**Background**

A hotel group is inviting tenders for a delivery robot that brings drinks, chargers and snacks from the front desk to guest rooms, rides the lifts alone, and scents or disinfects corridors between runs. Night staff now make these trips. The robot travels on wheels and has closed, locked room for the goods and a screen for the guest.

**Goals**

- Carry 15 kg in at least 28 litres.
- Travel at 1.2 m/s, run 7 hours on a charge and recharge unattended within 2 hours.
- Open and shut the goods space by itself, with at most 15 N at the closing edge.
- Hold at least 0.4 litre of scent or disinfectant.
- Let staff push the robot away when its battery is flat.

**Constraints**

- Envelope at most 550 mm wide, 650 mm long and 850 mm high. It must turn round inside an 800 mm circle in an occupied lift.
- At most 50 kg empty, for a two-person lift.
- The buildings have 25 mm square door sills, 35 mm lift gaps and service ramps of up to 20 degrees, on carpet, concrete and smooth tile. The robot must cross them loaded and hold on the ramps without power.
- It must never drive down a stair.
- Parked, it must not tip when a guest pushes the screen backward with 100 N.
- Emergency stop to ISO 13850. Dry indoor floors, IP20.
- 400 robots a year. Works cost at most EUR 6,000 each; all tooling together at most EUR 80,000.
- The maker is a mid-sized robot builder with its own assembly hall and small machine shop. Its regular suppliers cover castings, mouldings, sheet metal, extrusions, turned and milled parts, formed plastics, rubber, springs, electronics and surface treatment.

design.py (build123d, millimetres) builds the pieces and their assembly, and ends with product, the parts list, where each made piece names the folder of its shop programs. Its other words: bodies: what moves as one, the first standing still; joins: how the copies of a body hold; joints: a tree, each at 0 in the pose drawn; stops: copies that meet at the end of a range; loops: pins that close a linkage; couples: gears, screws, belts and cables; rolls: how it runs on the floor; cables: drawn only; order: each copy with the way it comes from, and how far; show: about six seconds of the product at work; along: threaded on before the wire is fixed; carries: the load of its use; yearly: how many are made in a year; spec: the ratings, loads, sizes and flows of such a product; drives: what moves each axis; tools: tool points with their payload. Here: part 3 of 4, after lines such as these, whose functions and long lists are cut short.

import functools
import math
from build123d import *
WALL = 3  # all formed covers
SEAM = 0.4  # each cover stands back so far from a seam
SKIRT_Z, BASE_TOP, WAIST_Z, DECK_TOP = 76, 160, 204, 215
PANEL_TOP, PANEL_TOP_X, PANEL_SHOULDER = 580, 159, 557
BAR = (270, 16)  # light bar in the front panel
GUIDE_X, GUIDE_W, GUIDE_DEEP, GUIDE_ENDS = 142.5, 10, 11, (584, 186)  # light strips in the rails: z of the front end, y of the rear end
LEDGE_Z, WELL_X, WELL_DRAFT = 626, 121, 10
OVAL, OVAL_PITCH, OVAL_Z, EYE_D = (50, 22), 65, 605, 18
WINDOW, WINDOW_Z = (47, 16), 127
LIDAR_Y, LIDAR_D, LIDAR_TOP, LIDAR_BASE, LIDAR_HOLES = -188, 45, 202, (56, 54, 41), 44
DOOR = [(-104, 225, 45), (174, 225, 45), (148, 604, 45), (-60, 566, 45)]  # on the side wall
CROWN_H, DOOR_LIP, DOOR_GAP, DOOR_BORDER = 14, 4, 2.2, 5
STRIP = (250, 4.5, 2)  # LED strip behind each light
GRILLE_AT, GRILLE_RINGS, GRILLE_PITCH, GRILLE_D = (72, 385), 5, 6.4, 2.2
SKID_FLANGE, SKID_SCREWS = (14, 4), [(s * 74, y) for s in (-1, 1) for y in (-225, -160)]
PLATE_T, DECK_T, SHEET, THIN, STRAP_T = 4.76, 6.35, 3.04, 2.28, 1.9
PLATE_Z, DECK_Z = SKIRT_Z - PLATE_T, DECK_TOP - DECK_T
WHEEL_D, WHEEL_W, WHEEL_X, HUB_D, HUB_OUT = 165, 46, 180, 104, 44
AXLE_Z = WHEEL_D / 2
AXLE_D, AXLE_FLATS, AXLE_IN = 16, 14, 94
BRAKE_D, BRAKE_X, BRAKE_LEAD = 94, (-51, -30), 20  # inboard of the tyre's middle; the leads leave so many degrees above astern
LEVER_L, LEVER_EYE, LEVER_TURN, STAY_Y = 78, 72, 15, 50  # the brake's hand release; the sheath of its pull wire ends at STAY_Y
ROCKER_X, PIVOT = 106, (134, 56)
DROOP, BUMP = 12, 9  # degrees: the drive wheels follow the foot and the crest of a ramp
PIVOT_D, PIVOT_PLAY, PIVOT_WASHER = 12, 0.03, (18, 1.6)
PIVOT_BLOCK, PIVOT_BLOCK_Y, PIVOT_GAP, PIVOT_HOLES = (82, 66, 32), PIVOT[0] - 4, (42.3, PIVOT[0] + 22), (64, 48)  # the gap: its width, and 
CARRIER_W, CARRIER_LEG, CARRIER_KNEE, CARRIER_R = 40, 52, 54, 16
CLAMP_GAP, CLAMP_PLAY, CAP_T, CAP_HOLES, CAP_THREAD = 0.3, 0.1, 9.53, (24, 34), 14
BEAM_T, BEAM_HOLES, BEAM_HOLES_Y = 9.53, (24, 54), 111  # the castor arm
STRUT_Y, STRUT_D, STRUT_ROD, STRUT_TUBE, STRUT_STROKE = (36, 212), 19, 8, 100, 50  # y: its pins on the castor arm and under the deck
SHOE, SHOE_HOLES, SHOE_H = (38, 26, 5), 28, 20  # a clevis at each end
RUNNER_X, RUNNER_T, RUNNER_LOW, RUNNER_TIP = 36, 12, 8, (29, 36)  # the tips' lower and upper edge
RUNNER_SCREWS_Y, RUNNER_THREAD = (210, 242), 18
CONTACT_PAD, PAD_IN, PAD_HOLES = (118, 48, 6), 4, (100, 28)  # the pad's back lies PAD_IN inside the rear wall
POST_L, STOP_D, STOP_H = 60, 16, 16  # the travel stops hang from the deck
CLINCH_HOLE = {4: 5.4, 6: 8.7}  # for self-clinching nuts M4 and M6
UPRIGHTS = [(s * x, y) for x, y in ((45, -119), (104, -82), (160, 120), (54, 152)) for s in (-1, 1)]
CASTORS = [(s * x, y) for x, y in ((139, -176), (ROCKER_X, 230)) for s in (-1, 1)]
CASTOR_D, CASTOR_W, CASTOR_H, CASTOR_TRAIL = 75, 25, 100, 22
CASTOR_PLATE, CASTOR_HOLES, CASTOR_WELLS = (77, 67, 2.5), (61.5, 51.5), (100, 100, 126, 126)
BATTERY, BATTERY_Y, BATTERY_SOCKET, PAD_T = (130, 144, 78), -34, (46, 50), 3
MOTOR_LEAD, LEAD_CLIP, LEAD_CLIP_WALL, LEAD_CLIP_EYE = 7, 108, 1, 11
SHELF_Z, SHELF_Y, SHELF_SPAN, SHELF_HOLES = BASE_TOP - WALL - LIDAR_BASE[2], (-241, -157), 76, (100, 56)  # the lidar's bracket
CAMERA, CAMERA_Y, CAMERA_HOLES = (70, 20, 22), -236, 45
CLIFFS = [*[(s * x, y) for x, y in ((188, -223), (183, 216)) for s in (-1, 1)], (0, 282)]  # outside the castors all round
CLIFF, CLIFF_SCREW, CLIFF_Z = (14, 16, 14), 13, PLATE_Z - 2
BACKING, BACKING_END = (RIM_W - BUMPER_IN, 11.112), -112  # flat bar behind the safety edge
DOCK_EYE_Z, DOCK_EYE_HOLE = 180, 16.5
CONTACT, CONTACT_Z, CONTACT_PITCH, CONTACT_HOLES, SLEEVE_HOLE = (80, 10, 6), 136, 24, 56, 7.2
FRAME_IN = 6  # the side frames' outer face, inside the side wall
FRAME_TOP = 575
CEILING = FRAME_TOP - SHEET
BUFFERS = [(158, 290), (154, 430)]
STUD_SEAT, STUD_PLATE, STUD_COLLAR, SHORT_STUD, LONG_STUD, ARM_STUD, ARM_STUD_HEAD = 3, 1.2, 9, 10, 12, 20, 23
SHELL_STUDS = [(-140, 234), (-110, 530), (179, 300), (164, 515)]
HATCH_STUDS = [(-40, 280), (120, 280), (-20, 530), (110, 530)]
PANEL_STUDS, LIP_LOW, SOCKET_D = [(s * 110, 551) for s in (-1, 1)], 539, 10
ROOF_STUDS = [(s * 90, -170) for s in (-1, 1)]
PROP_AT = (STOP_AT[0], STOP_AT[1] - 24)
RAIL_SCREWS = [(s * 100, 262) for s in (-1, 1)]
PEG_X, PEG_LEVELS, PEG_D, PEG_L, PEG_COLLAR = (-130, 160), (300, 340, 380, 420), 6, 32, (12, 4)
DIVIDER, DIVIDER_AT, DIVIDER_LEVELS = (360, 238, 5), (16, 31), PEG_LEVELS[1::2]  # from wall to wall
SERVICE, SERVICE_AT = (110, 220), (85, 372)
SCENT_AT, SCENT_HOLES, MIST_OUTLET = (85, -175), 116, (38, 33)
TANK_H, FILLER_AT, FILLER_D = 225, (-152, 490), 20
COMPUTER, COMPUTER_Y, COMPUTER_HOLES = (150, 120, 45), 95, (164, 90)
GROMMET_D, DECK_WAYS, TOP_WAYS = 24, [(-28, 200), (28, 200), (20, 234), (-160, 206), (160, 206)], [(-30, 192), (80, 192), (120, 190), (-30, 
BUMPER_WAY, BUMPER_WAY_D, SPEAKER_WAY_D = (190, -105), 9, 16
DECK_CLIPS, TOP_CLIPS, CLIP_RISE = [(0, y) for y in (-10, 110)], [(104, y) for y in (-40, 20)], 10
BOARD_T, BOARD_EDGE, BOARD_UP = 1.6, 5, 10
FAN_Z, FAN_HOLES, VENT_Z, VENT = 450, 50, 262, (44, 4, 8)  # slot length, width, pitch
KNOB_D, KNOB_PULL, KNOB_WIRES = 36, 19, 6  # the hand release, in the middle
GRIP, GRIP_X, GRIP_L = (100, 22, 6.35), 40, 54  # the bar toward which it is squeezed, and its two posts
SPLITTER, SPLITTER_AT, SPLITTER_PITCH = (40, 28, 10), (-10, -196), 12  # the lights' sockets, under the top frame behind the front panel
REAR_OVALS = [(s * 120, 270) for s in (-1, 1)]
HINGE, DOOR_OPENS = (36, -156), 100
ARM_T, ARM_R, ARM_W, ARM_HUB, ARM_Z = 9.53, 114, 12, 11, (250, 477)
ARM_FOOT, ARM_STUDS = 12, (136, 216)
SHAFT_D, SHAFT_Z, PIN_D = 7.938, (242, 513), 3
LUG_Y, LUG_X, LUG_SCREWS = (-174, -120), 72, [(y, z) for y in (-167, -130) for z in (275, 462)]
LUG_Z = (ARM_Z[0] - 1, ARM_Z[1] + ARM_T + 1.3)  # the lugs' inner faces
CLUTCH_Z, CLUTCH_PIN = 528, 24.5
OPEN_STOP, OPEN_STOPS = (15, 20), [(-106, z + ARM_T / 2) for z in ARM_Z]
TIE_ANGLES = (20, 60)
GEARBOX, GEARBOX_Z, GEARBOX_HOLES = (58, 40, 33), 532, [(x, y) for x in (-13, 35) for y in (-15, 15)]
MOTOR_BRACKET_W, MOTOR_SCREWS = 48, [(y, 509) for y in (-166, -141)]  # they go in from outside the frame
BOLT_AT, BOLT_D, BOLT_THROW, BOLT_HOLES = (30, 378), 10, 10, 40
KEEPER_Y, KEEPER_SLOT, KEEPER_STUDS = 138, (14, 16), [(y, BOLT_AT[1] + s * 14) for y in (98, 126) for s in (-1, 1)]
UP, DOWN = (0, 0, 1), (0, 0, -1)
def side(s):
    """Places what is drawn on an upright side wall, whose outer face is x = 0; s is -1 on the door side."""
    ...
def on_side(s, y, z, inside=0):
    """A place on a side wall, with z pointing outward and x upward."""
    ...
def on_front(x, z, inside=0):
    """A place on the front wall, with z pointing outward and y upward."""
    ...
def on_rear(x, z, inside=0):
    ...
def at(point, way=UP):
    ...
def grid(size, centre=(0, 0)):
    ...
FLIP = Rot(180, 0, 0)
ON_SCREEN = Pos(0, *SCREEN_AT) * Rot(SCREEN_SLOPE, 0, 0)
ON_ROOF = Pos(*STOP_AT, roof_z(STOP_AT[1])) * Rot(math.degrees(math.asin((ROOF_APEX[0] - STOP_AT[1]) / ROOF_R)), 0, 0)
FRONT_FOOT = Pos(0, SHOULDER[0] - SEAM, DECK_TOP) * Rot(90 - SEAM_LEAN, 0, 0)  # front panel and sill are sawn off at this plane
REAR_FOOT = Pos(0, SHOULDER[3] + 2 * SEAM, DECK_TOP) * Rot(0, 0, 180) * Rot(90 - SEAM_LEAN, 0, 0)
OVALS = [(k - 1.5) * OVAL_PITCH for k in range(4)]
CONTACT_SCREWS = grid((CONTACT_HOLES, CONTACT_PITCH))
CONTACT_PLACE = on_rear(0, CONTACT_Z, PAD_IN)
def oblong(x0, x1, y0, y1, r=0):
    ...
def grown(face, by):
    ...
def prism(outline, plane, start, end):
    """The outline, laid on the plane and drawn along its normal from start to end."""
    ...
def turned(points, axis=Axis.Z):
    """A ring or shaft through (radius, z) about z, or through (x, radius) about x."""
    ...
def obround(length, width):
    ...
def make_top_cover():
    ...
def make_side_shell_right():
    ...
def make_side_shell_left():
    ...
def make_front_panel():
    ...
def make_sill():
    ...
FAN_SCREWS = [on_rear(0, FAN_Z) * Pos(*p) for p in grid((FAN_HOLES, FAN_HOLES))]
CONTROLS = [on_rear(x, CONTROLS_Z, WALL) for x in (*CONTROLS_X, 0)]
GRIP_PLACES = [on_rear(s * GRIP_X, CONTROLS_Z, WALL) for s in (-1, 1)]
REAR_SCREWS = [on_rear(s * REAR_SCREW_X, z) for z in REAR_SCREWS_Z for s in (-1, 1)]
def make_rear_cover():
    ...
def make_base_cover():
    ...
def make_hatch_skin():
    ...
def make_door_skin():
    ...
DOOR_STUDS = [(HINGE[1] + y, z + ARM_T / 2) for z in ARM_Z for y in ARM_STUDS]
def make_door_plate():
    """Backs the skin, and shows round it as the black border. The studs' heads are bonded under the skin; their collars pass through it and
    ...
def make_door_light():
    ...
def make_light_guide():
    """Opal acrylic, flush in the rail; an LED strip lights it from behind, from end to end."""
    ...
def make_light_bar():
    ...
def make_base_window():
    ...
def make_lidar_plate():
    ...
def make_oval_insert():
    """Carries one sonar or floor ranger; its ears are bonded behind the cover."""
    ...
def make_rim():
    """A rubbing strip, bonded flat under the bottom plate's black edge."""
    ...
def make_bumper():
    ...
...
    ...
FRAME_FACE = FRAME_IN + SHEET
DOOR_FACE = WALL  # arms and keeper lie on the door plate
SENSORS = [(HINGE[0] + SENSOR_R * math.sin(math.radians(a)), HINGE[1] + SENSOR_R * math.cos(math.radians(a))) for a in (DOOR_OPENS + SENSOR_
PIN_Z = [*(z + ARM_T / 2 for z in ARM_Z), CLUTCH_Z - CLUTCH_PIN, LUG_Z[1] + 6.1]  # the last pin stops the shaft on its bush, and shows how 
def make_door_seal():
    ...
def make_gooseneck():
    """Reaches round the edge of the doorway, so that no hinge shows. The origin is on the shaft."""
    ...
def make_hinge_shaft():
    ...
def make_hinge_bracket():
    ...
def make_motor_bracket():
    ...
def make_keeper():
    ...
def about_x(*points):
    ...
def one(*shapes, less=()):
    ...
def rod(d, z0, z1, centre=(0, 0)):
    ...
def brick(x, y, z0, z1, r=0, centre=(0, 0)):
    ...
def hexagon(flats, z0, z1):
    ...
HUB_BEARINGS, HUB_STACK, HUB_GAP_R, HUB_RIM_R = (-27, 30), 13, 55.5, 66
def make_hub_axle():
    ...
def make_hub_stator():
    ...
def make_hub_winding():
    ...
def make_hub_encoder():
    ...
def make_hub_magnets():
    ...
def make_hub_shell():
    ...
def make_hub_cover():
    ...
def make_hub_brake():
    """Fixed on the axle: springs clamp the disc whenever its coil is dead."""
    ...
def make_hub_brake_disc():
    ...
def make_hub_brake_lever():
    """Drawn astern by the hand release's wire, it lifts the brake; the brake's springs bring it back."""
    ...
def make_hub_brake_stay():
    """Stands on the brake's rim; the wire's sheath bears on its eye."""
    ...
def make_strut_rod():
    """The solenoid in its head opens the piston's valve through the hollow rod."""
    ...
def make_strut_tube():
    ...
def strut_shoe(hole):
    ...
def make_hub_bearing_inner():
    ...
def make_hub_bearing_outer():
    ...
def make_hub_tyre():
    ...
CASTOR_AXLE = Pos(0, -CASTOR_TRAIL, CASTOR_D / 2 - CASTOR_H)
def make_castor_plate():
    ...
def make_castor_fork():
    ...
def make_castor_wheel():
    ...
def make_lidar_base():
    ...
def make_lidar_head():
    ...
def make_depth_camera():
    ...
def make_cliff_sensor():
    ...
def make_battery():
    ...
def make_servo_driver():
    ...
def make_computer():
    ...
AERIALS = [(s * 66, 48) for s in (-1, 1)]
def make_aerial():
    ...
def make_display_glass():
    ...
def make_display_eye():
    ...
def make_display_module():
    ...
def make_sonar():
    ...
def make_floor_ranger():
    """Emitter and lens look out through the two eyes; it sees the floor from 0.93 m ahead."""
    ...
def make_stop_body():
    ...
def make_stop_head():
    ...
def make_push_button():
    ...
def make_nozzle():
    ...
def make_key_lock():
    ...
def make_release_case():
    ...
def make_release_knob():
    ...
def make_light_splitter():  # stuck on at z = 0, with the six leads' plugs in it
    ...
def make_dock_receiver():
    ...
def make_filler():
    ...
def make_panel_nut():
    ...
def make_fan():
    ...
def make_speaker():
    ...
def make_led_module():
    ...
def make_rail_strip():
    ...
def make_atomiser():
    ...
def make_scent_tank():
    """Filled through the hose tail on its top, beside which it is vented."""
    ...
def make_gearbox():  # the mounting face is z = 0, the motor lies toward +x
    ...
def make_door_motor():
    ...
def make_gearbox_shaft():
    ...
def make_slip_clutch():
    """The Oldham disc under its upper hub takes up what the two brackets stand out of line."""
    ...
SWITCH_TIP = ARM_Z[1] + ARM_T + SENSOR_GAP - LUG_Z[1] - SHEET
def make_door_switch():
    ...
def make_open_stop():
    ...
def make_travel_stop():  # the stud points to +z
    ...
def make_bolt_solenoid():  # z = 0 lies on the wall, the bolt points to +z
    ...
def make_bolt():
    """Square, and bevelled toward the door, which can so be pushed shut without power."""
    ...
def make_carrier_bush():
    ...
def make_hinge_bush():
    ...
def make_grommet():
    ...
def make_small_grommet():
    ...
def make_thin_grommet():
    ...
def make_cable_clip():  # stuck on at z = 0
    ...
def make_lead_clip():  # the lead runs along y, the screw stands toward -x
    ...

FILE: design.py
def make_cable_tie():  # round the gooseneck and the leads on it
    inside = oblong(-ARM_W / 2, ARM_W / 2, 0, ARM_T + 3.4)
    return one(prism(grown(inside, 1) - inside, Plane.XZ, -1.25, 1.25)[0], brick(3.6, 4.7, 2, 7, 0, (ARM_W / 2 + 2.3, 0)))


LUG_T, LUG_END, LUG_WIRE, WASHER_T = 0.8, 18.3, 2, 0.8


def make_ring_terminal():  # the wire leaves along +x
    barrel = Pos(0, 0, LUG_WIRE) * about_x((7, 0), (7, 2), (7.8, 2), (7.8, 2.45), (LUG_END, 2.45), (LUG_END, 0))
    return one(rod(8.5, 0, LUG_T), brick(7.6, 3.4, 0, LUG_T, 0, (3.8, 0)), barrel, less=drill([(0, 0)], 4.3))


def make_contact_sleeve():
    return one(rod(7, 0, CONTACT_PAD[2]), less=drill([(0, 0)], 4.2))


def make_washer():
    return one(rod(9, 0, WASHER_T), less=drill([(0, 0)], 4.3))


def make_pivot_washer():
    return one(rod(PIVOT_WASHER[0], 0, PIVOT_WASHER[1]), less=drill([(0, 0)], 6.4))


@functools.cache
def clinch_nut(d):  # the shank lies below z = 0, in the sheet
    across, high = {4: (7.9, 2), 6: (11, 4)}[d]
    return one(rod(across, 0, high), rod(CLINCH_HOLE[d], -0.9, 0), less=drill([(0, 0)], d))


def make_rubber_pad():
    return one(turned([(0, 0), (5, 0), (5, -2), (4.2, -3), (0, -3)]))


def make_switch_nut():
    return one(hexagon(8, 0, 2.5), less=drill([(0, 0)], 5))


def stud_plate():
    return prism(obround(22, 11), Plane.XY, -STUD_PLATE, 0)[0]


def bonding_stud(length):  # the plate's back is z = 0, the thread points to -z
    return one(stud_plate(), rod(STUD_COLLAR, -STUD_SEAT, 0), rod(4, -STUD_SEAT - length, 0))


def shoulder_stud(head, length):
    """Its collar is as long as the door plate is thick, so that the nut draws metal onto metal."""
    seat = -STUD_PLATE - WALL
    return one(head, rod(STUD_COLLAR, seat, 0), rod(4, seat - length, 0))


def ball_end():
    neck = -STUD_SEAT - SHEET - 1.5
    return turned([(0, 0), (2.5, 0), (2.5, neck), (3.1, neck - 0.8), (3.1, neck - 2), (1.5, neck - 5), (0, neck - 5)])


def make_ball_stud():  # bonded at z = 0
    return one(stud_plate(), ball_end())


def make_roof_ball():
    return one(hexagon(8, -STUD_PLATE, 2), rod(4, 2, 10), ball_end())


def make_stud_socket():
    r, face = SOCKET_D / 2, -STUD_SEAT
    return one(turned([(3.2, -1.2), (r + 2, -1.2), (r + 2, face), (r, face), (r, face - SHEET), (r + 0.6, face - SHEET), (r - 0.6, face - SHEET - 1.5), (2.5, face - SHEET - 1.5), (2.5, -2.2)]))


ROOF_SPACER_Z = FRAME_TOP + STUD_SEAT + 2
ROOF_SPACER = LEDGE_Z - WALL - STUD_SEAT - ROOF_SPACER_Z


def make_roof_spacer():
    return one(hexagon(7, 0, ROOF_SPACER), less=[rod(4, 0, 15), rod(4, ROOF_SPACER - 15, ROOF_SPACER)])


def make_board_standoff():
    return one(rod(4.2, 0, BOARD_UP), less=drill([(0, 0)], 3))


def make_shelf_peg():
    return one(rod(4, -5, 0), rod(PEG_COLLAR[0], 0, 1), rod(PEG_COLLAR[0], PEG_L - PEG_COLLAR[1], PEG_L), rod(PEG_D, 0, PEG_L), less=[hexagon(3, PEG_L - 3, PEG_L)])


def make_spring_pin():
    return one(rod(PIN_D, -10, 10), less=drill([(0, 0)], 1.8))


def make_insert():
    return one(rod(5, -6, 0), less=drill([(0, 0)], 4))


def make_lock_nut():
    return one(hexagon(7, 0, 3.2), rod(6.6, 3.2, 5), less=drill([(0, 0)], 4))


@functools.cache
def screw(kind, d, length):
    """The origin is under the head (on top of a countersunk one); the shank points to -z."""
    tip = [(d / 2, 0.12 * d - length), (0.38 * d, -length), (0, -length)]
    if kind == "ISO4762":
        head, high, key = [(0, d), (0.75 * d + 0.3, d), (0.75 * d + 0.5, 0.9 * d), (0.75 * d + 0.5, 0), (d / 2, 0)], d, d - 1
    elif kind == "ISO7380":
        r = {3: 2.85, 4: 3.8, 5: 4.75, 6: 5.25}[d]
        head, high, key = [(0, 0.55 * d), (0.42 * r, 0.55 * d), (0.8 * r, 0.33 * d), (r, 0.08 * d), (r, 0), (d / 2, 0)], 0.55 * d, {3: 2, 4: 2.5, 5: 3, 6: 4}[d]
    else:
        head, high, key = [(0, 0), (1.12 * d, 0), (d / 2, -0.62 * d)], 0, d - 2
    return one(turned(head + tip), less=[hexagon(key, high - 0.4 * d, high + 1)])


# ================= Assembly =================
SIDES = (-1, 1)  # the door side comes first
DOOR_SIDE = side(-1)
HUBS = [Pos(s * WHEEL_X, 0, AXLE_Z) * Rot(0, 0, 90 - 90 * s) for s in SIDES]
STAYS = [Pos(s * (WHEEL_X + BRAKE_X[0] + 2), 0, AXLE_Z) for s in SIDES]
LEVERS = [Pos(s * (WHEEL_X + BRAKE_X[0] - 1.3), 0, AXLE_Z) * Rot(LEVER_TURN / 2, 0, 0) for s in SIDES]
CARRIERS = [Pos(s * ROCKER_X, 0, AXLE_Z) for s in SIDES]
PIVOTS = [Pos(s * ROCKER_X, *PIVOT) for s in SIDES]
STRUT_RODS, STRUT_TUBES = ([Pos(s * ROCKER_X, 0, 0) * Location(Plane(a, (1, 0, 0), b - a)) for s in SIDES] for a, b in (STRUT_PINS, STRUT_PINS[::-1]))
PLATES = [DOOR_SIDE * Pos(WALL, 0, 0), side(1)]
EDGE_SLANT = math.atan2(DOOR[3][0] - DOOR[0][0], DOOR[3][1] - DOOR[0][1])
LED_Z = 403
LED_AT = (DOOR[0][0] + STRIP[1] / 2 + 0.5 + (LED_Z - DOOR[0][1]) * math.tan(EDGE_SLANT), LED_Z)
BAR_PLACE = on_front(0, PANEL_TOP - SEAM - BAR[1] / 2)
LED_PLACES = [on_side(s, *LED_AT, WALL) * Rot(0, 0, -s * math.degrees(EDGE_SLANT)) * FLIP for s in SIDES]
LED_PLACES += [BAR_PLACE * Pos(0, 0, -WALL) * FLIP]
RAIL_FEEDS = [on_front(s * GUIDE_X, GUIDE_ENDS[0] + 8, GUIDE_DEEP) * Rot(0, 0, 90) * FLIP for s in SIDES]
OVAL_PLACES = [on_front(x, OVAL_Z) for x in OVALS] + [on_rear(*p) for p in REAR_OVALS]
PANEL_PARTS = [ON_ROOF, *CONTROLS, on_rear(0, DOCK_EYE_Z)]
KNOB_PLACE, SPLITTER_PLACE = CONTROLS[-1], Pos(*SPLITTER_AT, CEILING) * FLIP
FILLER_PLACE = on_side(1, *FILLER_AT, FRAME_IN)
BALL_PLACES = [on_front(*p, WALL) for p in PANEL_STUDS] + [on_side(s, *p, WALL) for s in SIDES for p in SHELL_STUDS]
LIDAR_PLACE = Pos(0, LIDAR_Y, SHELF_Z)
GEARBOX_PLACE = DOOR_SIDE * Pos(*HINGE, GEARBOX_Z) * FLIP
SOLENOID_PLACE = BOLT_PLACE * Pos(0, 0, -THIN)
CONTACT_WASHERS = [CONTACT_PLACE * Pos(*p) * Rot(0, 180, 0) for p in CONTACT_SCREWS]
PAD_SCREWS = [CONTACT_PLACE * Pos(*p, CONTACT_PAD[2]) for p in grid(PAD_HOLES)]
LUG_PLACES = [p * Pos(0, 0, WASHER_T) for p in CONTACT_WASHERS[2:]]
BATTERY_Z = PLATE_Z + PAD_T


def copies(part, places):
    return [place * part for place in places]


def standing(points, z):
    return [Pos(*p, z) for p in points]


def hanging(points, z):
    return [Pos(*p, z) * FLIP for p in points]


def inward(s, points, inside):
    return [on_side(s, *p, inside) * FLIP for p in points]


def pivot_ends(width):
    """On each pivot's axis, looking away from its middle."""
    return [p * at((s * width / 2, 0, 0), (s, 0, 0)) for p in PIVOTS for s in SIDES]


def behind(places, t):
    """On the far face of a sheet."""
    return [p * Pos(0, 0, -t) * FLIP for p in places]


# Screws into metal are set with medium-strength threadlocker
if __name__ == "__main__":
    button = functools.partial(screw, "ISO7380")
    nut = make_lock_nut()
    assembly = Compound(children=[
        Location() * make_bottom_plate(),  # Bottom plate-1
        Pos(0, 0, SKIRT_Z - BACKING[1] / 2) * make_bumper_carrier(),  # Bumper carrier-1
        *copies(make_castor_bridge(), BRIDGES),  # Castor bridge
        *copies(make_castor_plate(), standing(CASTORS, CASTOR_H)),  # Castor plate
        *copies(make_castor_fork(), standing(CASTORS, CASTOR_H)),  # Castor fork
        *copies(make_castor_wheel(), standing(CASTORS, CASTOR_H)),  # Castor wheel
        *copies(clinch_nut(6), standing([p for c in CASTORS[:2] for p in grid(CASTOR_HOLES, c)], CASTOR_H + SHEET)),  # Castor nut
        *copies(button(6, 10), hanging([p for c in CASTORS for p in grid(CASTOR_HOLES, c)], CASTOR_H - CASTOR_PLATE[2])),  # Castor screw
        *copies(button(5, 8), standing(BRIDGE_SCREWS, SKIRT_Z + SHEET)),  # Bridge screw
        *copies(make_post(), standing(POSTS, DECK_Z - POST_L)),  # Post
        *copies(make_upright(), standing(UPRIGHTS, SKIRT_Z)),  # Upright
        *copies(screw("ISO4762", 6, 16), hanging(UPRIGHTS, PLATE_Z)),  # Post screw
        *copies(make_carrier(), CARRIERS),  # Carrier
        *copies(make_pivot_block(), [Pos(s * ROCKER_X, PIVOT_BLOCK_Y, PLATE_Z) for s in SIDES]),  # Pivot block
        *copies(screw("ISO10642", 6, 16), standing(PIVOT_SCREWS, SKIRT_Z)),  # Block screw
        *copies(make_pivot_pin(), [p * FLIP for p in pivot_ends(PIVOT_BLOCK[0])[::2]]),  # Pivot pin
        *copies(make_pivot_washer(), pivot_ends(PIVOT_BLOCK[0])),  # Pivot washer
        *copies(button(6, 12), pivot_ends(PIVOT_BLOCK[0] + 2 * PIVOT_WASHER[1])),  # Pivot screw
        *copies(make_carrier_bush(), pivot_ends(CARRIER_W)),  # Carrier bush
        *copies(make_travel_stop(), standing(POSTS, DECK_Z - POST_L)),  # Travel stop

        *copies(make_castor_arm(), [c * Pos(0, 0, CARRIER_TOP + BEAM_T / 2) * Rot(0, 90 + 90 * s, 0) for c, s in zip(CARRIERS, SIDES)]),  # Castor arm
        *copies(make_runner(), [Pos(s * RUNNER_X, 0, 0) for s in SIDES]),  # Runner
        *copies(button(5, 25), standing([(s * RUNNER_X, y) for s in SIDES for y in RUNNER_SCREWS_Y], CASTOR_H + BEAM_T)),  # Runner screw
        *copies(make_strut_rod(), STRUT_RODS),  # Strut rod
        *copies(make_strut_tube(), STRUT_TUBES),  # Strut tube
        *copies(strut_shoe(5.5), standing(on_rockers([(0, STRUT_Y[0])]), CASTOR_H + BEAM_T)),  # Lower clevis
        *copies(strut_shoe(5), hanging(on_rockers([(0, STRUT_Y[1])]), DECK_Z)),  # Upper clevis
        *copies(button(5, 12), standing(on_rockers(SHOE_SCREWS[0]), CASTOR_H + BEAM_T + SHOE[2]) + standing(on_rockers(SHOE_SCREWS[1]), DECK_TOP)),  # Clevis screw
        *copies(screw("ISO4762", 6, 20), [c * p for c in CARRIERS for p in standing(BEAM_SCREWS, CARRIER_TOP + BEAM_T)]),  # Arm screw
        *copies(make_axle_cap(), [c * Pos(0, 0, -AXLE_FLATS / 2 - CAP_T) for c in CARRIERS]),  # Axle cap
        *copies(screw("ISO4762", 6, 20), [c * p for c in CARRIERS for p in hanging(grid(CAP_HOLES), -AXLE_FLATS / 2 - CAP_T)]),  # Cap screw
        *copies(make_hub_axle(), HUBS),  # Hub axle
        *copies(make_hub_stator(), HUBS),  # Hub stator
        *copies(make_hub_winding(), HUBS),  # Hub winding
        *copies(make_hub_encoder(), HUBS),  # Hub encoder
        *copies(make_hub_bearing_inner(), [h * Pos(x, 0, 0) for h in HUBS for x in HUB_BEARINGS]),  # Hub inner race
        *copies(make_hub_bearing_outer(), [h * Pos(x, 0, 0) for h in HUBS for x in HUB_BEARINGS]),  # Hub outer race
        *copies(make_hub_magnets(), HUBS),  # Hub magnets
        *copies(make_hub_shell(), HUBS),  # Hub shell
        *copies(make_hub_cover(), HUBS),  # Hub cover
        *copies(make_hub_tyre(), HUBS),  # Hub tyre
        *copies(make_hub_brake(), HUBS),  # Hub brake
        *copies(make_hub_brake_disc(), HUBS),  # Hub brake disc
        *copies(make_hub_brake_lever(), LEVERS),  # Hub brake lever
        *copies(make_hub_brake_stay(), STAYS),  # Hub brake stay
        Pos(0, BATTERY_Y, PLATE_Z) * make_battery_lid(),  # Battery lid-1
        *copies(button(4, 8), hanging(LID_SCREWS, PLATE_Z - THIN)),  # Lid screw
        Pos(0, BATTERY_Y, PLATE_Z) * make_battery_pad(),  # Battery pad-1
        Pos(0, BATTERY_Y, BATTERY_Z) * make_battery(),  # Battery-1
        Pos(0, BATTERY_Y, SKIRT_Z) * make_battery_strap(),  # Battery strap-1
        Pos(0, 0, PLATE_Z - STRAP_T) * make_lidar_bracket(),  # Lidar bracket-1
        *copies(button(4, 6), standing(STRAP_SCREWS, SKIRT_Z + STRAP_T) + hanging(SHELF_SCREWS, PLATE_Z - STRAP_T)),  # Chassis screw
        LIDAR_PLACE * make_lidar_base(),  # Lidar base-1
        LIDAR_PLACE * make_lidar_head(),  # Lidar head-1
        Pos(0, CAMERA_Y, SHELF_Z) * make_depth_camera(),  # Depth camera-1
        *copies(make_cliff_sensor(), [Pos(x, y, CLIFF_Z) * Rot(0, 0, 180 * (y > 0)) for x, y in CLIFFS]),  # Cliff sensor
        *copies(button(3, 6), hanging(LIDAR_SCREWS + CAMERA_SCREWS, SHELF_Z - STRAP_T) + hanging(CLIFF_SCREWS, CLIFF_Z)),  # Sensor screw
        Location() * make_skid(),  # Skid-1
        *copies(button(4, 8), hanging(SKID_SCREWS, PLATE_Z - WALL)),  # Skid screw
        Location() * make_base_cover(),  # Base cover-1
        *copies(make_fixing_block(), BASE_BLOCKS + PANEL_BLOCKS),  # Fixing block
        *copies(make_insert(), hanging(block_screws(BASE_BLOCKS), SKIRT_Z) + hanging(block_screws(PANEL_BLOCKS), DECK_TOP)),  # Insert
        *copies(button(4, 10), hanging(block_screws(BASE_BLOCKS) + PILLAR_FEET, PLATE_Z)),  # Base screw
        on_front(0, WINDOW_Z) * make_base_window(),  # Base window-1
        Pos(0, LIDAR_Y, BASE_TOP) * make_lidar_plate(),  # Lidar plate-1
        *copies(make_contact_pillar(), [Pos(x, 0, 0) for x, _ in PILLAR_FEET]),  # Contact pillar
        *copies(clinch_nut(4), behind(PAD_SCREWS, CONTACT_PAD[2] + SHEET) + standing(PILLAR_FEET, SKIRT_Z + SHEET) + hanging(PILLAR_HEADS, DECK_Z - SHEET)),  # Pillar nut
        *copies(button(4, 16), standing(PILLAR_HEADS, DECK_TOP + SHEET)),  # Pillar screw
        CONTACT_PLACE * make_contact_pad(),  # Contact pad-1
        *copies(make_charging_contact(), [CONTACT_PLACE * Pos(0, s * CONTACT_PITCH / 2, CONTACT_PAD[2]) for s in SIDES]),  # Charging contact
        *copies(make_contact_sleeve(), [CONTACT_PLACE * Pos(*p) for p in CONTACT_SCREWS + grid(PAD_HOLES)]),  # Contact sleeve
        *copies(make_washer(), CONTACT_WASHERS + PAD_SCREWS),  # Contact washer
        *copies(make_ring_terminal(), LUG_PLACES),  # Ring terminal
        *copies(button(4, 12), [p * Pos(0, 0, WASHER_T) for p in CONTACT_WASHERS[:2]] + [p * Pos(0, 0, LUG_T) for p in LUG_PLACES]),  # Contact screw
        *copies(button(4, 12), [p * Pos(0, 0, WASHER_T) for p in PAD_SCREWS]),  # Pad screw
        Pos(0, 0, PLATE_Z) * make_rim(),  # Rim-1
        Pos(0, 0, SKIRT_Z) * make_bumper(),  # Bumper-1
        Location() * make_deck(),  # Deck-1
        *copies(screw("ISO10642", 6, 16), standing(POSTS + UPRIGHTS, DECK_TOP)),  # Deck screw
        *copies(make_grommet(), standing(DECK_WAYS, DECK_TOP) + standing(TOP_WAYS, FRAME_TOP)),  # Grommet
        Pos(*BUMPER_WAY, SKIRT_Z) * make_small_grommet(),  # Small grommet-1
        on_side(1, *SPEAKER_WAY, FRAME_FACE) * FLIP * make_thin_grommet(),  # Thin grommet-1
        *copies(make_cable_clip(), hanging(DECK_CLIPS, DECK_Z) + standing(TOP_CLIPS, FRAME_TOP)),  # Cable clip
        Location() * make_front_wall(),  # Front wall-1
        Location() * make_lower_guard(),  # Lower guard-1
        Location() * make_upper_guard(),  # Upper guard-1
        *copies(button(4, 8), [p * Pos(0, 0, THIN) for p in GUARD_SCREWS]),  # Guard screw
        *copies(clinch_nut(4), behind(GUARD_SCREWS, THIN)),  # Guard nut
        Location() * make_rear_wall(),  # Rear wall-1
        Location() * make_rear_rail(),  # Rear rail-1
        Location() * make_door_frame(),  # Door frame-1
        Location() * make_hatch_frame(),  # Hatch frame-1
        *copies(button(4, 8), standing(WALL_FEET, DECK_TOP + THIN) + standing(RAIL_SCREWS + FOOT_SCREWS, DECK_TOP + SHEET)),  # Foot screw
        Location() * make_top_frame(),  # Top frame-1
        *copies(button(4, 8), standing(WALL_SCREWS + HEAD_SCREWS, FRAME_TOP)),  # Top screw
        *copies(clinch_nut(4), hanging(WALL_SCREWS, CEILING - THIN) + hanging(HEAD_SCREWS, CEILING - SHEET)),  # Top nut
        Pos(*PROP_AT, FRAME_TOP) * make_roof_prop(),  # Roof prop-1
        Pos(*PROP_AT, FRAME_TOP + PROP_L) * FLIP * make_rubber_pad(),  # Prop pad-1
        Pos(*PROP_AT, CEILING) * FLIP * button(6, 12),  # Prop screw-1
        Pos(0, 0, DECK_TOP) * make_spill_tray(),  # Spill tray-1
        *copies(clinch_nut(4), behind(pegs([0]) + pegs([1]), THIN)),  # Peg nut
        *copies(make_shelf_peg(), pegs([0, 1], DIVIDER_LEVELS)),  # Shelf peg
        *copies(make_divider(), [Pos(*DIVIDER_AT, z + PEG_D / 2) for z in DIVIDER_LEVELS]),  # Divider
        on_bay(0, *SERVICE_AT) * make_service_flap(),  # Service flap-1
        *copies(button(4, 8), [p * Pos(0, 0, WALL) for p in FLAP_SCREWS]),  # Flap screw
        *copies(clinch_nut(4), behind(FLAP_SCREWS, THIN)),  # Flap nut
        Pos(*SCENT_AT, DECK_TOP) * make_atomiser(),  # Atomiser-1
        Pos(*SCENT_AT, DECK_TOP) * make_scent_tank(),  # Scent tank-1
        FILLER_PLACE * make_filler(),  # Filler-1
        *copies(button(4, 8), standing(SCENT_SCREWS, DECK_TOP + 3)),  # Atomiser screw
        *copies(make_board_standoff(), [p * Pos(0, 0, -BOARD_UP) for p in BOARD_POSTS]),  # Board standoff
        BOARD_PLACES[0] * make_power_board(),  # Power board-1
        BOARD_PLACES[1] * make_controller_board(),  # Controller board-1
        *copies(button(3, 6), [p * Pos(0, 0, BOARD_T) for p in BOARD_POSTS]),  # Board screw
        DRIVER_PLACE * make_servo_driver(),  # Servo driver-1
        *copies(make_lead_clip(), [DRIVER_PLACE * Pos(0, s * LEAD_CLIP) for s in SIDES]),  # Lead clip
        *copies(button(4, 6), behind(DRIVER_SCREWS + LEAD_SCREWS, THIN + 2)),  # Driver screw
        *copies(clinch_nut(4), DRIVER_SCREWS + LEAD_SCREWS),  # Driver nut
        SPLITTER_PLACE * make_light_splitter(),  # Light splitter-1
        Pos(0, COMPUTER_Y, FRAME_TOP) * make_computer(),  # Computer-1
        *copies(make_aerial(), standing([(x, y + COMPUTER_Y) for x, y in AERIALS], FRAME_TOP + COMPUTER[2])),  # Aerial
        *copies(button(4, 8), standing(COMPUTER_SCREWS, FRAME_TOP + 2)),  # Computer screw
        *copies(clinch_nut(4), hanging(COMPUTER_SCREWS, CEILING)),  # Computer nut
        DOOR_SIDE * make_motor_bracket(),  # Motor bracket-1
        GEARBOX_PLACE * make_gearbox(),  # Door gearbox-1
        GEARBOX_PLACE * make_door_motor(),  # Door motor-1
        GEARBOX_PLACE * make_gearbox_shaft(),  # Gearbox shaft-1
        *copies(button(4, 8), [GEARBOX_PLACE * p for p in standing(GEARBOX_HOLES, SHEET)]),  # Gearbox screw
        DOOR_SIDE * Pos(*HINGE, CLUTCH_Z) * FLIP * make_slip_clutch(),  # Slip clutch-1
        DOOR_SIDE * make_hinge_bracket(),  # Hinge bracket-1
        *copies(button(4, 8), [on_side(-1, *p, FRAME_IN) for p in MOTOR_SCREWS] + inward(-1, LUG_SCREWS, FRAME_FACE + SHEET)),  # Bracket screw
        *copies(clinch_nut(4), inward(-1, MOTOR_SCREWS, FRAME_FACE + SHEET) + [on_side(-1, *p, FRAME_IN) for p in LUG_SCREWS]),  # Bracket nut
        *copies(make_open_stop(), inward(-1, OPEN_STOPS, FRAME_FACE)),  # Open stop
        *copies(button(4, 8), [on_side(-1, *p, FRAME_IN) for p in OPEN_STOPS]),  # Open stop screw
        *copies(make_hinge_bush(), [DOOR_SIDE * p for p in standing([HINGE], LUG_Z[0]) + hanging([HINGE], LUG_Z[1])]),  # Hinge bush
        *copies(make_door_switch(), [DOOR_SIDE * p for p in standing(SENSORS, LUG_Z[1] + SHEET)]),  # Door switch
        *copies(make_switch_nut(), [DOOR_SIDE * p for p in standing(SENSORS, LUG_Z[1] + SHEET)]),  # Switch nut
        DOOR_SIDE * Pos(*HINGE) * make_hinge_shaft(),  # Hinge shaft-1
        *copies(make_gooseneck(), [DOOR_SIDE * Pos(*HINGE, z) for z in ARM_Z]),  # Gooseneck
        *copies(make_spring_pin(), [DOOR_SIDE * at((*HINGE, z), (0, 1, 0)) for z in PIN_Z]),  # Spring pin
        *copies(make_cable_tie(), [DOOR_SIDE * Pos(*HINGE, ARM_Z[0]) * Rot(0, 0, a) * Pos(ARM_R, 0) for a in TIE_ANGLES]),  # Cable tie
        DOOR_SIDE * make_door_seal(),  # Door seal-1
        *copies(make_rubber_pad(), inward(-1, BUFFERS, FRAME_IN)),  # Door buffer
        *copies(make_door_plate(), PLATES),  # Door plate
        *copies(make_door_light(), PLATES),  # Door light
        DOOR_SIDE * make_door_skin(),  # Door skin-1
        side(1) * make_hatch_skin(),  # Hatch skin-1
        *copies(make_speaker(), [on_side(s, *GRILLE_AT, WALL - CROWN_H) for s in SIDES]),  # Speaker
        *copies(make_led_module(), LED_PLACES),  # LED module
        *copies(make_rail_strip(), [Pos(s * GUIDE_X, 0, 0) for s in SIDES]),  # Rail strip
        DOOR_SIDE * make_keeper(),  # Keeper-1
        *copies(shoulder_stud(rod(ARM_STUD_HEAD, -STUD_PLATE, 0), ARM_STUD), [on_side(-1, *p, -STUD_PLATE) for p in DOOR_STUDS]),  # Door stud
        *copies(shoulder_stud(stud_plate(), SHORT_STUD), [on_side(-1, *p, -STUD_PLATE) for p in KEEPER_STUDS]),  # Keeper stud
        *copies(nut, inward(-1, DOOR_STUDS, DOOR_FACE + ARM_FOOT) + inward(-1, KEEPER_STUDS, DOOR_FACE + SHEET)),  # Door nut
        *copies(bonding_stud(SHORT_STUD), [on_side(1, *p, WALL) for p in HATCH_STUDS]),  # Hatch stud
        *copies(nut, inward(1, HATCH_STUDS, FRAME_FACE)),  # Hatch nut
        SOLENOID_PLACE * make_bolt_solenoid(),  # Bolt solenoid-1
        SOLENOID_PLACE * make_bolt(),  # Bolt-1
        *copies(button(4, 6), behind(BOLT_SCREWS, THIN + 2)),  # Solenoid screw
        *copies(clinch_nut(4), BOLT_SCREWS),  # Solenoid nut
        Location() * make_top_cover(),  # Top cover-1
        *copies(make_light_guide(), [Pos(s * GUIDE_X, 0, 0) for s in SIDES]),  # Light guide
        *copies(make_oval_insert(), OVAL_PLACES),  # Oval insert
        *copies(make_sonar(), OVAL_PLACES[1:3] + OVAL_PLACES[4:]),  # Sonar
        *copies(make_floor_ranger(), OVAL_PLACES[:4:3]),  # Floor ranger
        ON_SCREEN * make_display_glass(),  # Display glass-1
        ON_SCREEN * make_display_eye(),  # Display camera-1
        ON_SCREEN * make_display_module(),  # Display module-1
        ON_ROOF * make_stop_body(),  # Stop switch-1
        ON_ROOF * make_stop_head(),  # Stop button-1
        PANEL_PARTS[1] * make_push_button(),  # Push button-1
        PANEL_PARTS[2] * make_push_button(),  # Release button-1
        PANEL_PARTS[3] * make_nozzle(),  # Nozzle-1
        PANEL_PARTS[4] * make_key_lock(),  # Key lock-1
        KNOB_PLACE * make_release_case(),  # Release case-1
        KNOB_PLACE * make_release_knob(),  # Release knob-1
        *copies(make_grip_post(), GRIP_PLACES),  # Grip post
        *copies(button(6, 12), behind(GRIP_PLACES, SHEET)),  # Grip screw
        KNOB_PLACE * Pos(0, 0, GRIP_L) * make_grip_bar(),  # Grip bar-1
        *copies(screw("ISO10642", 6, 16), [p * Pos(0, 0, GRIP_L + GRIP[2]) for p in GRIP_PLACES]),  # Bar screw
        PANEL_PARTS[6] * make_dock_receiver(),  # Dock receiver-1
        *copies(make_panel_nut(), behind(PANEL_PARTS, WALL) + behind([FILLER_PLACE], SHEET)),  # Panel nut
        *copies(bonding_stud(LONG_STUD), standing(ROOF_STUDS, LEDGE_Z - WALL)),  # Roof stud
        *copies(make_roof_spacer(), standing(ROOF_STUDS, ROOF_SPACER_Z)),  # Roof spacer
        *copies(make_roof_ball(), standing(ROOF_STUDS, FRAME_TOP + STUD_SEAT)),  # Roof ball
        DOOR_SIDE * make_side_shell_right(),  # Side shell right-1
        side(1) * make_side_shell_left(),  # Side shell left-1
        FRONT_FOOT * make_front_panel(),  # Front panel-1
        FRONT_FOOT * make_sill(),  # Sill-1
        BAR_PLACE * make_light_bar(),  # Light bar-1
        *copies(make_ball_stud(), BALL_PLACES),  # Ball stud
        *copies(make_stud_socket(), BALL_PLACES + standing(ROOF_STUDS, FRAME_TOP + STUD_SEAT)),  # Stud socket
        *copies(screw("ISO4762", 4, 6), hanging(block_screws(PANEL_BLOCKS), DECK_TOP)),  # Panel screw
        REAR_FOOT * make_rear_cover(),  # Rear cover-1
        *copies(button(4, 8), REAR_SCREWS),  # Rear screw
        *copies(clinch_nut(4), behind(REAR_SCREWS, WALL + SHEET)),  # Rear nut
        on_rear(0, FAN_Z, WALL) * FLIP * make_fan(),  # Fan-1
        *copies(button(4, 25), FAN_SCREWS),  # Fan screw
        *copies(nut, behind(FAN_SCREWS, WALL + 15)),  # Fan nut
    ])


# ================= Product =================
def n(name, *numbers):
    return [f"{name}-{k}" for k in numbers]


def upto(name, last, first=1):
    return n(name, *range(first, last + 1))


def made(name, material, finish, **more):
    return {name: {"folder": name.lower().replace(" ", "_"), "material": material, "finish": finish, **more}}


def unit(bought, parts):
    """The parts of one bought unit: name: (material, finish, grams, threads)."""
    return {name: {"bought": bought, "material": p[0], "finish": p[1], "grams": p[2], **({"threads": p[3]} if len(p) > 3 else {})} for name, p in parts.items()}


def thread(male, d, pitch, z0, z1, points=((0, 0),)):
    return [{"male": male, "d": d, "pitch": pitch, "from": [*p, z0], "to": [*p, z1]} for p in points]


def standard(bought, *names):
    return {name: {"bought": bought} for name in names}


def put(copies, way=UP, travel=60, **more):
    return {"put": [copies] if isinstance(copies, str) else copies, "from": list(way), "travel": travel, **more}


def lead(copies, *moves):
    """Put in along several straight moves, each (way, distance), from its place outward."""
    return {"put": [copies] if isinstance(copies, str) else copies, "path": [[round(far * v, 4) for v in way] for way, far in moves]}


def aside(name, steps):
    return {"group": name, "steps": [{"put": steps[0]}, *steps[1:]]}


def group(name, steps, way=UP, travel=200):
    return [aside(name, steps), put("@" + name, way, travel)]


def spot(place, *point):
    return [round(v, 3) for v in (place * Pos(*(point or (0, 0, 0)))).position]


def way(place, sign=1):
    return [round(sign * v, 6) for v in Plane(place).z_dir]


def each(names, others, kind):
    others = [others] * len(names) if isinstance(others, str) else others
    return [[a, b, kind] for a, b in zip(names, others, strict=True)]


WHITE, BLACK, OPAL, ALU = "white plastic", "black plastic", "#d3e0f4 plastic", "aluminium 5052-H32"
PANEL_THREAD = thread(True, 16, 1, -0.5, -12)
PIECES = {
    **made("Base cover", "ABS", WHITE), **made("Side shell left", "ABS", WHITE), **made("Side shell right", "ABS", WHITE), **made("Sill", "ABS", WHITE),
    **made("Rear cover", "ABS", WHITE), **made("Door skin", "ABS", WHITE), **made("Hatch skin", "ABS", WHITE), **made("Top cover", "ABS", "#dadadc plastic"),
    **made("Front panel", "ABS", "#bbbcbe plastic"), **made("Skid", "HDPE", BLACK), **made("Spill tray", "ABS", "grey plastic"), **made("Door plate", "ABS", BLACK),
    **made("Door light", "acrylic", OPAL), **made("Light guide", "acrylic", OPAL), **made("Light bar", "acrylic", "#e0e0e0 plastic"),
    **made("Base window", "acrylic", BLACK),  # passes infrared
    **made("Lidar plate", "ABS", "#dcdcdc plastic"), **made("Oval insert", "PC", "#3c3c3e plastic"), **made("Fixing block", "ABS", WHITE),
    **made("Divider", "ABS", WHITE), **made("Service flap", "ABS", WHITE), **made("Contact pad", "ABS", BLACK),
    **made("Rim", "rubber EPDM", "black rubber"), **made("Door seal", "foam", "black foam"), **made("Battery pad", "foam", "black foam"),
    **made("Bottom plate", "mild steel S235", "black paint"), **made("Castor bridge", "mild steel S235", "black paint"), **made("Bumper carrier", "mild steel S235", "black paint"),
    **made("Battery strap", "steel DC01", "zinc steel"), **made("Lidar bracket", "steel DC01", "zinc steel"), **made("Battery lid", "steel DC01", "zinc steel"),
    **made("Post", "aluminium 6061-T6", "aluminium"), **made("Upright", "aluminium 6061-T6", "aluminium"), **made("Carrier", "aluminium 6061-T6", "aluminium"),
    **made("Pivot block", "aluminium 6061-T6", "aluminium"), **made("Castor arm", "aluminium 6061-T6", "aluminium"), **made("Roof prop", "aluminium 6061-T6", "aluminium"),
    **made("Grip post", "aluminium 6061-T6", "aluminium"), **made("Grip bar", "aluminium 6061-T6", "aluminium"),
    **made("Axle cap", "aluminium 6061-T6", "aluminium"), **made("Pivot pin", "stainless steel 303", "stainless steel"), **made("Charging contact", "brass C360", "nickel"),
    **made("Deck", "aluminium 6061-T6", "black paint"), **made("Door frame", ALU, "aluminium"), **made("Hatch frame", ALU, "aluminium"), **made("Top frame", ALU, "aluminium"),
    **made("Front wall", ALU, "aluminium"), **made("Rear wall", ALU, "aluminium"), **made("Rear rail", ALU, "aluminium"),
    **made("Lower guard", ALU, "aluminium"), **made("Upper guard", ALU, "aluminium"), **made("Contact pillar", "mild steel S235", "zinc steel"), **made("Runner", "acetal (POM)", BLACK),
    **made("Hinge bracket", ALU, "aluminium"), **made("Motor bracket", ALU, "aluminium"), **made("Keeper", "stainless steel 304", "stainless steel"),
    **made("Gooseneck", "aluminium 6061-T6", "aluminium"), **made("Hinge shaft", "stainless steel 303", "stainless steel"),
    **made("Power board", "FR4", "green"), **made("Controller board", "FR4", "green"),
    **unit("6.5 inch brushless servo hub motor 24 V 350 W, 8 N m, 4096-line encoder, IP65, with spring-applied brake 10 N m and sprung release lever", {
        "Hub axle": ("steel", "steel", 230), "Hub stator": ("electrical steel M400-50A", "grey", 1050), "Hub winding": ("copper", "copper", 480), "Hub encoder": ("FR4", "green", 20),
        "Hub inner race": ("steel", "steel", 14), "Hub outer race": ("steel", "steel", 26), "Hub magnets": ("steel", "nickel", 475),
        "Hub shell": ("aluminium", "#34363a paint", 655), "Hub cover": ("aluminium", "#34363a paint", 180), "Hub tyre": ("rubber", "black rubber", 600),
        "Hub brake": ("steel", "#34363a paint", 800), "Hub brake disc": ("aluminium", "grey", 40), "Hub brake lever": ("steel", "zinc steel", 30), "Hub brake stay": ("steel", "zinc steel", 13)}),
    **unit("rigid-locking gas strut 8/19, 50 stroke, 50 N, oil-damped, holds 1500 N, freed by a solenoid 24 V 6 W (1 W to keep), with two clevises", {
        "Strut rod": ("steel", "steel", 100), "Strut tube": ("steel", "black paint", 85), "Lower clevis": ("aluminium", "aluminium", 22),
        "Upper clevis": ("steel", "zinc steel", 58, thread(False, 5, 0.8, 0, SHOE[2], [(s * SHOE_HOLES / 2, 0) for s in SIDES]))}),
    **unit("sprung pull knob M16 for two sheathed wires, 19 stroke, returns when let go, with a contact 30 V 3 A that opens when it is pulled", {
        "Release case": ("zinc alloy", "chrome", 35, PANEL_THREAD), "Release knob": ("PA6", BLACK, 19)}),
    **unit("self-adhesive six-way splitter block for keyed two-pole plugs, 36 V 3 A", {"Light splitter": ("PA6", WHITE, 14)}),
    **unit("swivel castor, top plate 77 x 67 for M6, 75 x 25 polyurethane, 75 kg", {
        "Castor plate": ("steel", "black paint", 153), "Castor fork": ("steel", "#2c2d30 paint", 180), "Castor wheel": ("rubber", "#2c2d30 rubber", 110)}),
    **unit("cased lithium-ion battery 7S5P of 21700 cells, 25.9 V 25 Ah (29.4 V full), 45 A, with protection board, thermistor and CAN gauge", {"Battery": ("ABS", "#2a5caa plastic", 2900)}),
    **unit("two-channel hub servo driver 20 to 48 V, 2 x 15 A, 30 A peak, CAN, with stop and forward-limit inputs and two brake outputs", {"Servo driver": ("aluminium", "black paint", 430)}),
    **unit("fanless industrial computer 12 V 18 W with 4G, Wi-Fi, amplifier and inertial sensor", {"Computer": ("aluminium", "dark grey paint", 900, thread(False, 6, 0.75, COMPUTER[2], COMPUTER[2] - 6, AERIALS))}),
    **unit("stub aerial, 4G and Wi-Fi", {"Aerial": ("ABS", BLACK, 8, thread(True, 6, 0.75, 0, -5))}),
    **unit("planar lidar 5 V 2 W, 25 m, 10 Hz, with its motor", {
        "Lidar base": ("aluminium", "#8e9094 paint", 130, thread(False, 3, 0.5, 0, 6, grid((LIDAR_HOLES, LIDAR_HOLES)))), "Lidar head": ("PC", "aluminium", 50)}),
    **unit("depth camera 5 V 2 W, USB", {"Depth camera": ("aluminium", BLACK, 50, thread(False, 3, 0.5, 0, 6, [(x, 0) for x, _ in CAMERA_SCREWS]))}),

    **unit("infrared cliff sensor 5 V", {"Cliff sensor": ("ABS", BLACK, 5)}),
    **unit("ultrasonic ranger 5 V, two transducers", {"Sonar": ("ABS", "#1c1c1e plastic", 12)}),
    **unit("time-of-flight depth sensor 5 V 1 W, USB, field 90 x 70 degrees, 4 m", {"Floor ranger": ("ABS", "#1c1c1e plastic", 14)}),
    **unit("infrared docking receiver 5 V, left and right sector, M16", {"Dock receiver": ("PC", BLACK, 7, PANEL_THREAD)}),
    **unit("pressure-sensitive safety edge 14 x 11, normally closed, preformed", {"Bumper": ("rubber", "#2c2d30 rubber", 110)}),
    **unit("9.7 inch touch display 12 V 8 W with cover glass and camera", {
        "Display glass": ("glass", "#2a2b2e plastic", 210), "Display camera": ("glass", "#66686c plastic", 2), "Display module": ("aluminium", "steel", 420)}),
    **unit("emergency stop switch M16 with flared head, latching, 2 NC, 30 V 3 A", {"Stop switch": ("PA6", "#e0484c plastic", 12, PANEL_THREAD), "Stop button": ("PA6", "#e0484c plastic", 6)}),
    **unit("sealed latching push button 16 mm, 36 V 5 A", {"Push button": ("stainless steel", "stainless steel", 14, PANEL_THREAD)}),
    **unit("sealed momentary push button 16 mm, two poles, 36 V 2 A", {"Release button": ("stainless steel", "stainless steel", 14, PANEL_THREAD)}),
    **unit("key lock M16 with sheathed pull wire, for a latch's override", {"Key lock": ("zinc alloy", "chrome", 35, PANEL_THREAD)}),
    **unit("valved bulkhead quick coupling M16, push-in for 8 mm tube", {"Filler": ("PP", WHITE, 5, PANEL_THREAD)}),  # takes the refill bottle's spout
    **unit("bulkhead mist nozzle M16, push-in for 8 mm tube", {"Nozzle": ("PP", "grey plastic", 4, PANEL_THREAD)}),
    **unit("panel nut M16 x 1", {"Panel nut": ("brass", "nickel", 3, thread(False, 16, 1, 0, 3))}),
    **unit("axial fan 60 x 60 x 15, 12 V 1.6 W, 28 m3/h", {"Fan": ("PBT", BLACK, 41)}),
    **unit("slim loudspeaker 72 x 10, 8 ohm, 2 W", {"Speaker": ("steel", "#d0d0d0 paint", 35)}),
    **unit("COB LED strip 250 long, constant current, 21 to 30 V 1 W", {"LED module": ("FR4", WHITE, 3)}),
    **unit("flexible COB LED strip 460 long, constant current, 21 to 30 V 1.8 W", {"Rail strip": ("FR4", WHITE, 6)}),
    **unit("ultrasonic atomiser 20 to 30 V 12 W with blower and level switch", {"Atomiser": ("PP", "grey plastic", 380, thread(False, 30, 3, 62, 44))}),
    **unit("vented tank 0.5 l with float valve and hose tail, for scent or disinfectant", {"Scent tank": ("HDPE", WHITE, 60, thread(True, 30, 3, 62, 44))}),
    **unit("24 V worm gear motor with flying leads, 3.5 N m at 8 rpm, 8 mm D shaft", {
        "Door gearbox": ("zinc alloy", "zinc alloy", 230, thread(False, 4, 0.7, 0, -6, GEARBOX_HOLES)), "Door motor": ("steel", "nickel", 160), "Gearbox shaft": ("steel", "steel", 19)}),
    **unit("slip clutch with Oldham coupling 3 N m, for 1 mm offset, clamp hub 8 mm D, pinned hub 8 mm", {"Slip clutch": ("steel", "blackened steel", 60)}),
    **unit("inductive proximity switch M5, 10 to 30 V, NPN, 1 mm on all metals", {"Door switch": ("stainless steel", "stainless steel", 3, thread(True, 5, 0.5, SWITCH_TIP, 18))}),
    **unit("solenoid slam bolt 24 V 8 W, 10 mm throw, sprung shut, with thrown contact and pull-wire override", {"Bolt solenoid": ("steel", "zinc steel", 130), "Bolt": ("steel", "steel", 22)}),
    **unit("flanged plain bush 12 x 14 x 15, flange 20, plastic", {"Carrier bush": ("filled pa6 with solid lubricant", "dark grey plastic", 1.1)}),
    **unit("flanged plain bush 8 x 10 x 5.5, flange 15, plastic", {"Hinge bush": ("filled pa6 with solid lubricant", "dark grey plastic", 0.4)}),
    **unit("push-in cable grommet 24 x 20", {"Grommet": ("rubber", "black rubber", 2)}),
    **unit("push-in cable grommet 9 x 5", {"Small grommet": ("rubber", "black rubber", 0.4)}),
    **unit("push-in cable grommet 16 x 12", {"Thin grommet": ("rubber", "black rubber", 0.6)}),
    **unit("self-adhesive cable clip, opening 26 x 13", {"Cable clip": ("PA6", BLACK, 2)}),
    **unit("nylon cable clamp for 7 mm, eye for M4", {"Lead clip": ("PA6", BLACK, 0.6)}),
    **unit("nylon strap tie, 2.5 wide, 80 N", {"Cable tie": ("PA6", BLACK, 0.3)}),
    **unit("insulated ring lug for M4, 2.5 mm2, 27 A", {"Ring terminal": ("copper, tinned", "tin", 0.8)}),
    **unit("brass spacer 7 x 4.2 x 6", {"Contact sleeve": ("brass", "nickel", 1.2)}),
    **unit("rubber stop 15 x 20, tapped M4", {"Open stop": ("rubber", "black rubber", 6, thread(False, 4, 0.7, 0, 6))}),
    **unit("bonding stud M4 x 12 on a 22 x 11 plate", {"Roof stud": ("stainless steel", "stainless steel", 4, thread(True, 4, 0.7, -STUD_SEAT, -STUD_SEAT - LONG_STUD))}),
    **unit("bonding stud M4 x 10 on a 22 x 11 plate", {"Hatch stud": ("stainless steel", "stainless steel", 4, thread(True, 4, 0.7, -STUD_SEAT, -STUD_SEAT - SHORT_STUD))}),
    **unit("bonding stud M4 x 10 with a 9 x 3 collar, on a 22 x 11 plate", {
        "Keeper stud": ("stainless steel", "stainless steel", 4, thread(True, 4, 0.7, -STUD_PLATE - WALL, -STUD_PLATE - WALL - SHORT_STUD))}),
    **unit("bonding stud M4 x 20 with a 9 x 3 collar, on a round plate of 23", {
        "Door stud": ("stainless steel", "stainless steel", 7, thread(True, 4, 0.7, -STUD_PLATE - WALL, -STUD_PLATE - WALL - ARM_STUD))}),
    **unit("domed rubber stop 16 x 16, stud M6 x 10", {"Travel stop": ("rubber", "black rubber", 6, thread(True, 6, 1, 0, 10))}),
    **unit("large washer ISO 7093 M6", {"Pivot washer": ("steel", "zinc steel", 2.8)}),
    **unit("ball stud 6 mm, M4 x 8", {"Roof ball": ("stainless steel", "stainless steel", 4, thread(True, 4, 0.7, 2, 10))}),
    **unit("bonding ball stud 6 mm on a 22 x 11 plate", {"Ball stud": ("stainless steel", "stainless steel", 4)}),
    **unit("rubber socket for a 6 mm ball stud", {"Stud socket": ("rubber", "black rubber", 0.6)}),
    **unit("hexagon spacer M4 x 40", {"Roof spacer": ("brass", "nickel", 12, thread(False, 4, 0.7, 0, 15) + thread(False, 4, 0.7, ROOF_SPACER, ROOF_SPACER - 15))}),
    **unit("screw-in shelf peg M4, 6 x 32, with head", {"Shelf peg": ("steel", "nickel", 10, thread(True, 4, 0.7, 0, -5))}),
    **unit("spring pin ISO 8752 3 x 20", {"Spring pin": ("spring steel", "blackened steel", 0.7)}),
    **standard("STANDOFF M3x10", "Board standoff"), **standard("INSERT M4x6", "Insert"), **standard("ISO4035 M5x0.5", "Switch nut"), **standard("FOOT 10x3", "Door buffer", "Prop pad"),
    **standard("CLINCH M4", "Top nut", "Peg nut", "Flap nut", "Guard nut", "Computer nut", "Bracket nut", "Solenoid nut", "Rear nut", "Driver nut", "Pillar nut"), **standard("CLINCH M6", "Castor nut"),
    **standard("ISO10511 M4", "Door nut", "Hatch nut", "Fan nut"), **standard("ISO7089 M4", "Contact washer"),
    **standard("ISO4762 M6x16", "Post screw"), **standard("ISO4762 M6x20", "Cap screw", "Arm screw"), **standard("ISO10642 M6x16", "Deck screw", "Block screw", "Bar screw"), **standard("ISO4762 M4x6", "Panel screw"),
    **standard("ISO7380 M6x10", "Castor screw"), **standard("ISO7380 M6x12", "Prop screw", "Pivot screw", "Grip screw"), **standard("ISO7380 M5x8", "Bridge screw"), **standard("ISO7380 M3x6", "Sensor screw", "Board screw"),
    **standard("ISO7380 M4x6", "Chassis screw", "Solenoid screw", "Driver screw"), **standard("ISO7380 M4x8", "Lid screw", "Guard screw"),
    **standard("ISO7380 M4x8", "Skid screw", "Foot screw", "Top screw", "Flap screw", "Atomiser screw", "Gearbox screw", "Rear screw", "Computer screw", "Bracket screw", "Open stop screw"),
    **standard("ISO7380 M4x10", "Base screw"), **standard("ISO7380 M4x12", "Contact screw", "Pad screw"), **standard("ISO7380 M4x25", "Fan screw"),
    **standard("ISO7380 M4x16", "Pillar screw"), **standard("ISO7380 M5x12", "Clevis screw"), **standard("ISO7380 M5x25", "Runner screw"),
}

HANDS = {1: "right", 2: "left"}  # as the robot sees it
CORNERS = {1: "front right", 2: "front left", 3: "rear right", 4: "rear left"}
pair = lambda name, k, skip=0: n(name, skip + 2 * k - 1, skip + 2 * k)
four = lambda name, k: upto(name, 4 * k, 4 * k - 3)
hub_fixed = lambda k: [f"Hub {part}-{k}" for part in ("axle", "stator", "winding", "encoder", "brake", "brake stay")] + pair("Hub inner race", k)
hub_turning = lambda k: [f"Hub {part}-{k}" for part in ("magnets", "shell", "cover", "tyre", "brake disc")] + pair("Hub outer race", k)
castor = lambda k: [f"Castor {part}-{k}" for part in ("plate", "fork", "wheel")]

BODIES = {
    "frame": ["Bottom plate-1"],
    **{f"{hand} carrier": [f"Carrier-{k}", f"Axle cap-{k}", *pair("Carrier bush", k), *four("Cap screw", k), *hub_fixed(k),
                           f"Castor arm-{k}", *four("Arm screw", k), f"Castor plate-{k + 2}", *four("Castor screw", k + 2),
                           f"Runner-{k}", *pair("Runner screw", k), f"Lower clevis-{k}", *pair("Clevis screw", k)] for k, hand in HANDS.items()},
    **{f"{hand} strut {part}": [f"Strut {part}-{k}"] for k, hand in HANDS.items() for part in ("tube", "rod")},
    **{f"{hand} brake lever": [f"Hub brake lever-{k}"] for k, hand in HANDS.items()},
    **{f"{hand} wheel": hub_turning(k) for k, hand in HANDS.items()},
    **{f"{corner} fork": [f"Castor fork-{k}"] for k, corner in CORNERS.items()},
    **{f"{corner} castor": [f"Castor wheel-{k}"] for k, corner in CORNERS.items()},
    "door": ["Door plate-1", "Door skin-1", "Door light-1", "Speaker-1", "LED module-1", "Keeper-1", "Hinge shaft-1", "Slip clutch-1", "Gearbox shaft-1",
             *upto("Gooseneck", 2), *upto("Spring pin", 4), *upto("Cable tie", 2), *upto("Door stud", 4), *upto("Keeper stud", 4), *upto("Door nut", 8)],
    "bolt": ["Bolt-1"], "lidar": ["Lidar head-1"], "stop button": ["Stop button-1"], "release knob": ["Release knob-1"],
}

JOINTS = [
    *[{"name": f"{hand} suspension", "type": "hinge", "on": "frame", "moves": f"{hand} carrier", "at": spot(PIVOTS[k - 1]), "axis": [-1, 0, 0], "range": [-DROOP, BUMP]} for k, hand in HANDS.items()],
    *[{"name": f"{hand} wheel", "type": "hinge", "on": f"{hand} carrier", "moves": f"{hand} wheel", "at": spot(HUBS[k - 1]), "axis": [1, 0, 0]} for k, hand in HANDS.items()],
    *[{"name": f"{hand} brake release", "type": "hinge", "on": f"{hand} carrier", "moves": f"{hand} brake lever", "at": spot(LEVERS[k - 1]), "axis": [-1, 0, 0], "range": [0, LEVER_TURN]}
      for k, hand in HANDS.items()],
    {"name": "hand release", "type": "slide", "on": "frame", "moves": "release knob", "at": spot(KNOB_PLACE), "axis": way(KNOB_PLACE), "range": [0, KNOB_PULL], "holds_by": ["Release case-1", "Release knob-1"]},
    *[{"name": f"{hand} strut swing", "type": "hinge", "on": "frame", "moves": f"{hand} strut tube", "at": spot(STRUT_TUBES[k - 1]), "axis": [1, 0, 0]} for k, hand in HANDS.items()],
    *[{"name": f"{hand} strut", "type": "slide", "on": f"{hand} strut tube", "moves": f"{hand} strut rod", "at": spot(STRUT_TUBES[k - 1]), "axis": way(STRUT_TUBES[k - 1]),
       "range": [-STRUT_STROKE / 2, STRUT_STROKE / 2]} for k, hand in HANDS.items()],
    *[{"name": f"{corner} swivel", "type": "hinge", "on": f"{HANDS[k - 2]} carrier" if k > 2 else "frame", "moves": f"{corner} fork", "at": [*CASTORS[k - 1], CASTOR_H], "axis": UP} for k, corner in CORNERS.items()],
    *[{"name": f"{corner} roll", "type": "hinge", "on": f"{corner} fork", "moves": f"{corner} castor", "at": spot(Pos(*CASTORS[k - 1], CASTOR_H) * CASTOR_AXLE), "axis": [1, 0, 0]} for k, corner in CORNERS.items()],
    {"name": "bolt", "type": "slide", "on": "frame", "moves": "bolt", "at": spot(BOLT_PLACE), "axis": [0, 1, 0], "range": [0, BOLT_THROW]},
    {"name": "door", "type": "hinge", "on": "frame", "moves": "door", "at": spot(DOOR_SIDE, *HINGE, ARM_Z[0]), "axis": way(DOOR_SIDE), "range": [0, DOOR_OPENS], "after": {"bolt": BOLT_THROW}},
    {"name": "lidar", "type": "hinge", "on": "frame", "moves": "lidar", "at": [0, LIDAR_Y, BASE_TOP], "axis": UP},
    {"name": "stop", "type": "slide", "on": "frame", "moves": "stop button", "at": spot(ON_ROOF), "axis": way(ON_ROOF, -1), "range": [0, 4], "holds_by": ["Stop switch-1", "Stop button-1"]},
]

JOINS = [
    *each(upto("Carrier bush", 4), n("Carrier", 1, 1, 2, 2), "press"),
    *each(upto("Castor nut", 8), n("Castor bridge", *[1] * 4, *[2] * 4), "press"),
    *each(upto("Top nut", 12), [f"{sheet}-1" for sheet in ("Front wall", "Rear wall", "Door frame", "Hatch frame") for _ in range(3)], "press"),
    *each(upto("Guard nut", 4) + upto("Flap nut", 2) + upto("Peg nut", 8), "Front wall-1", "press"),
    *each(upto("Peg nut", 16, 9) + upto("Solenoid nut", 2) + upto("Driver nut", 6), "Rear wall-1", "press"),
    *each(upto("Pillar nut", 8), n("Contact pillar", 2, 2, 1, 1, 1, 2, 1, 2), "press"), ["Light splitter-1", "Top frame-1", "glue"],
    *each(upto("Bracket nut", 6), ["Motor bracket-1"] * 2 + ["Door frame-1"] * 4, "press"),
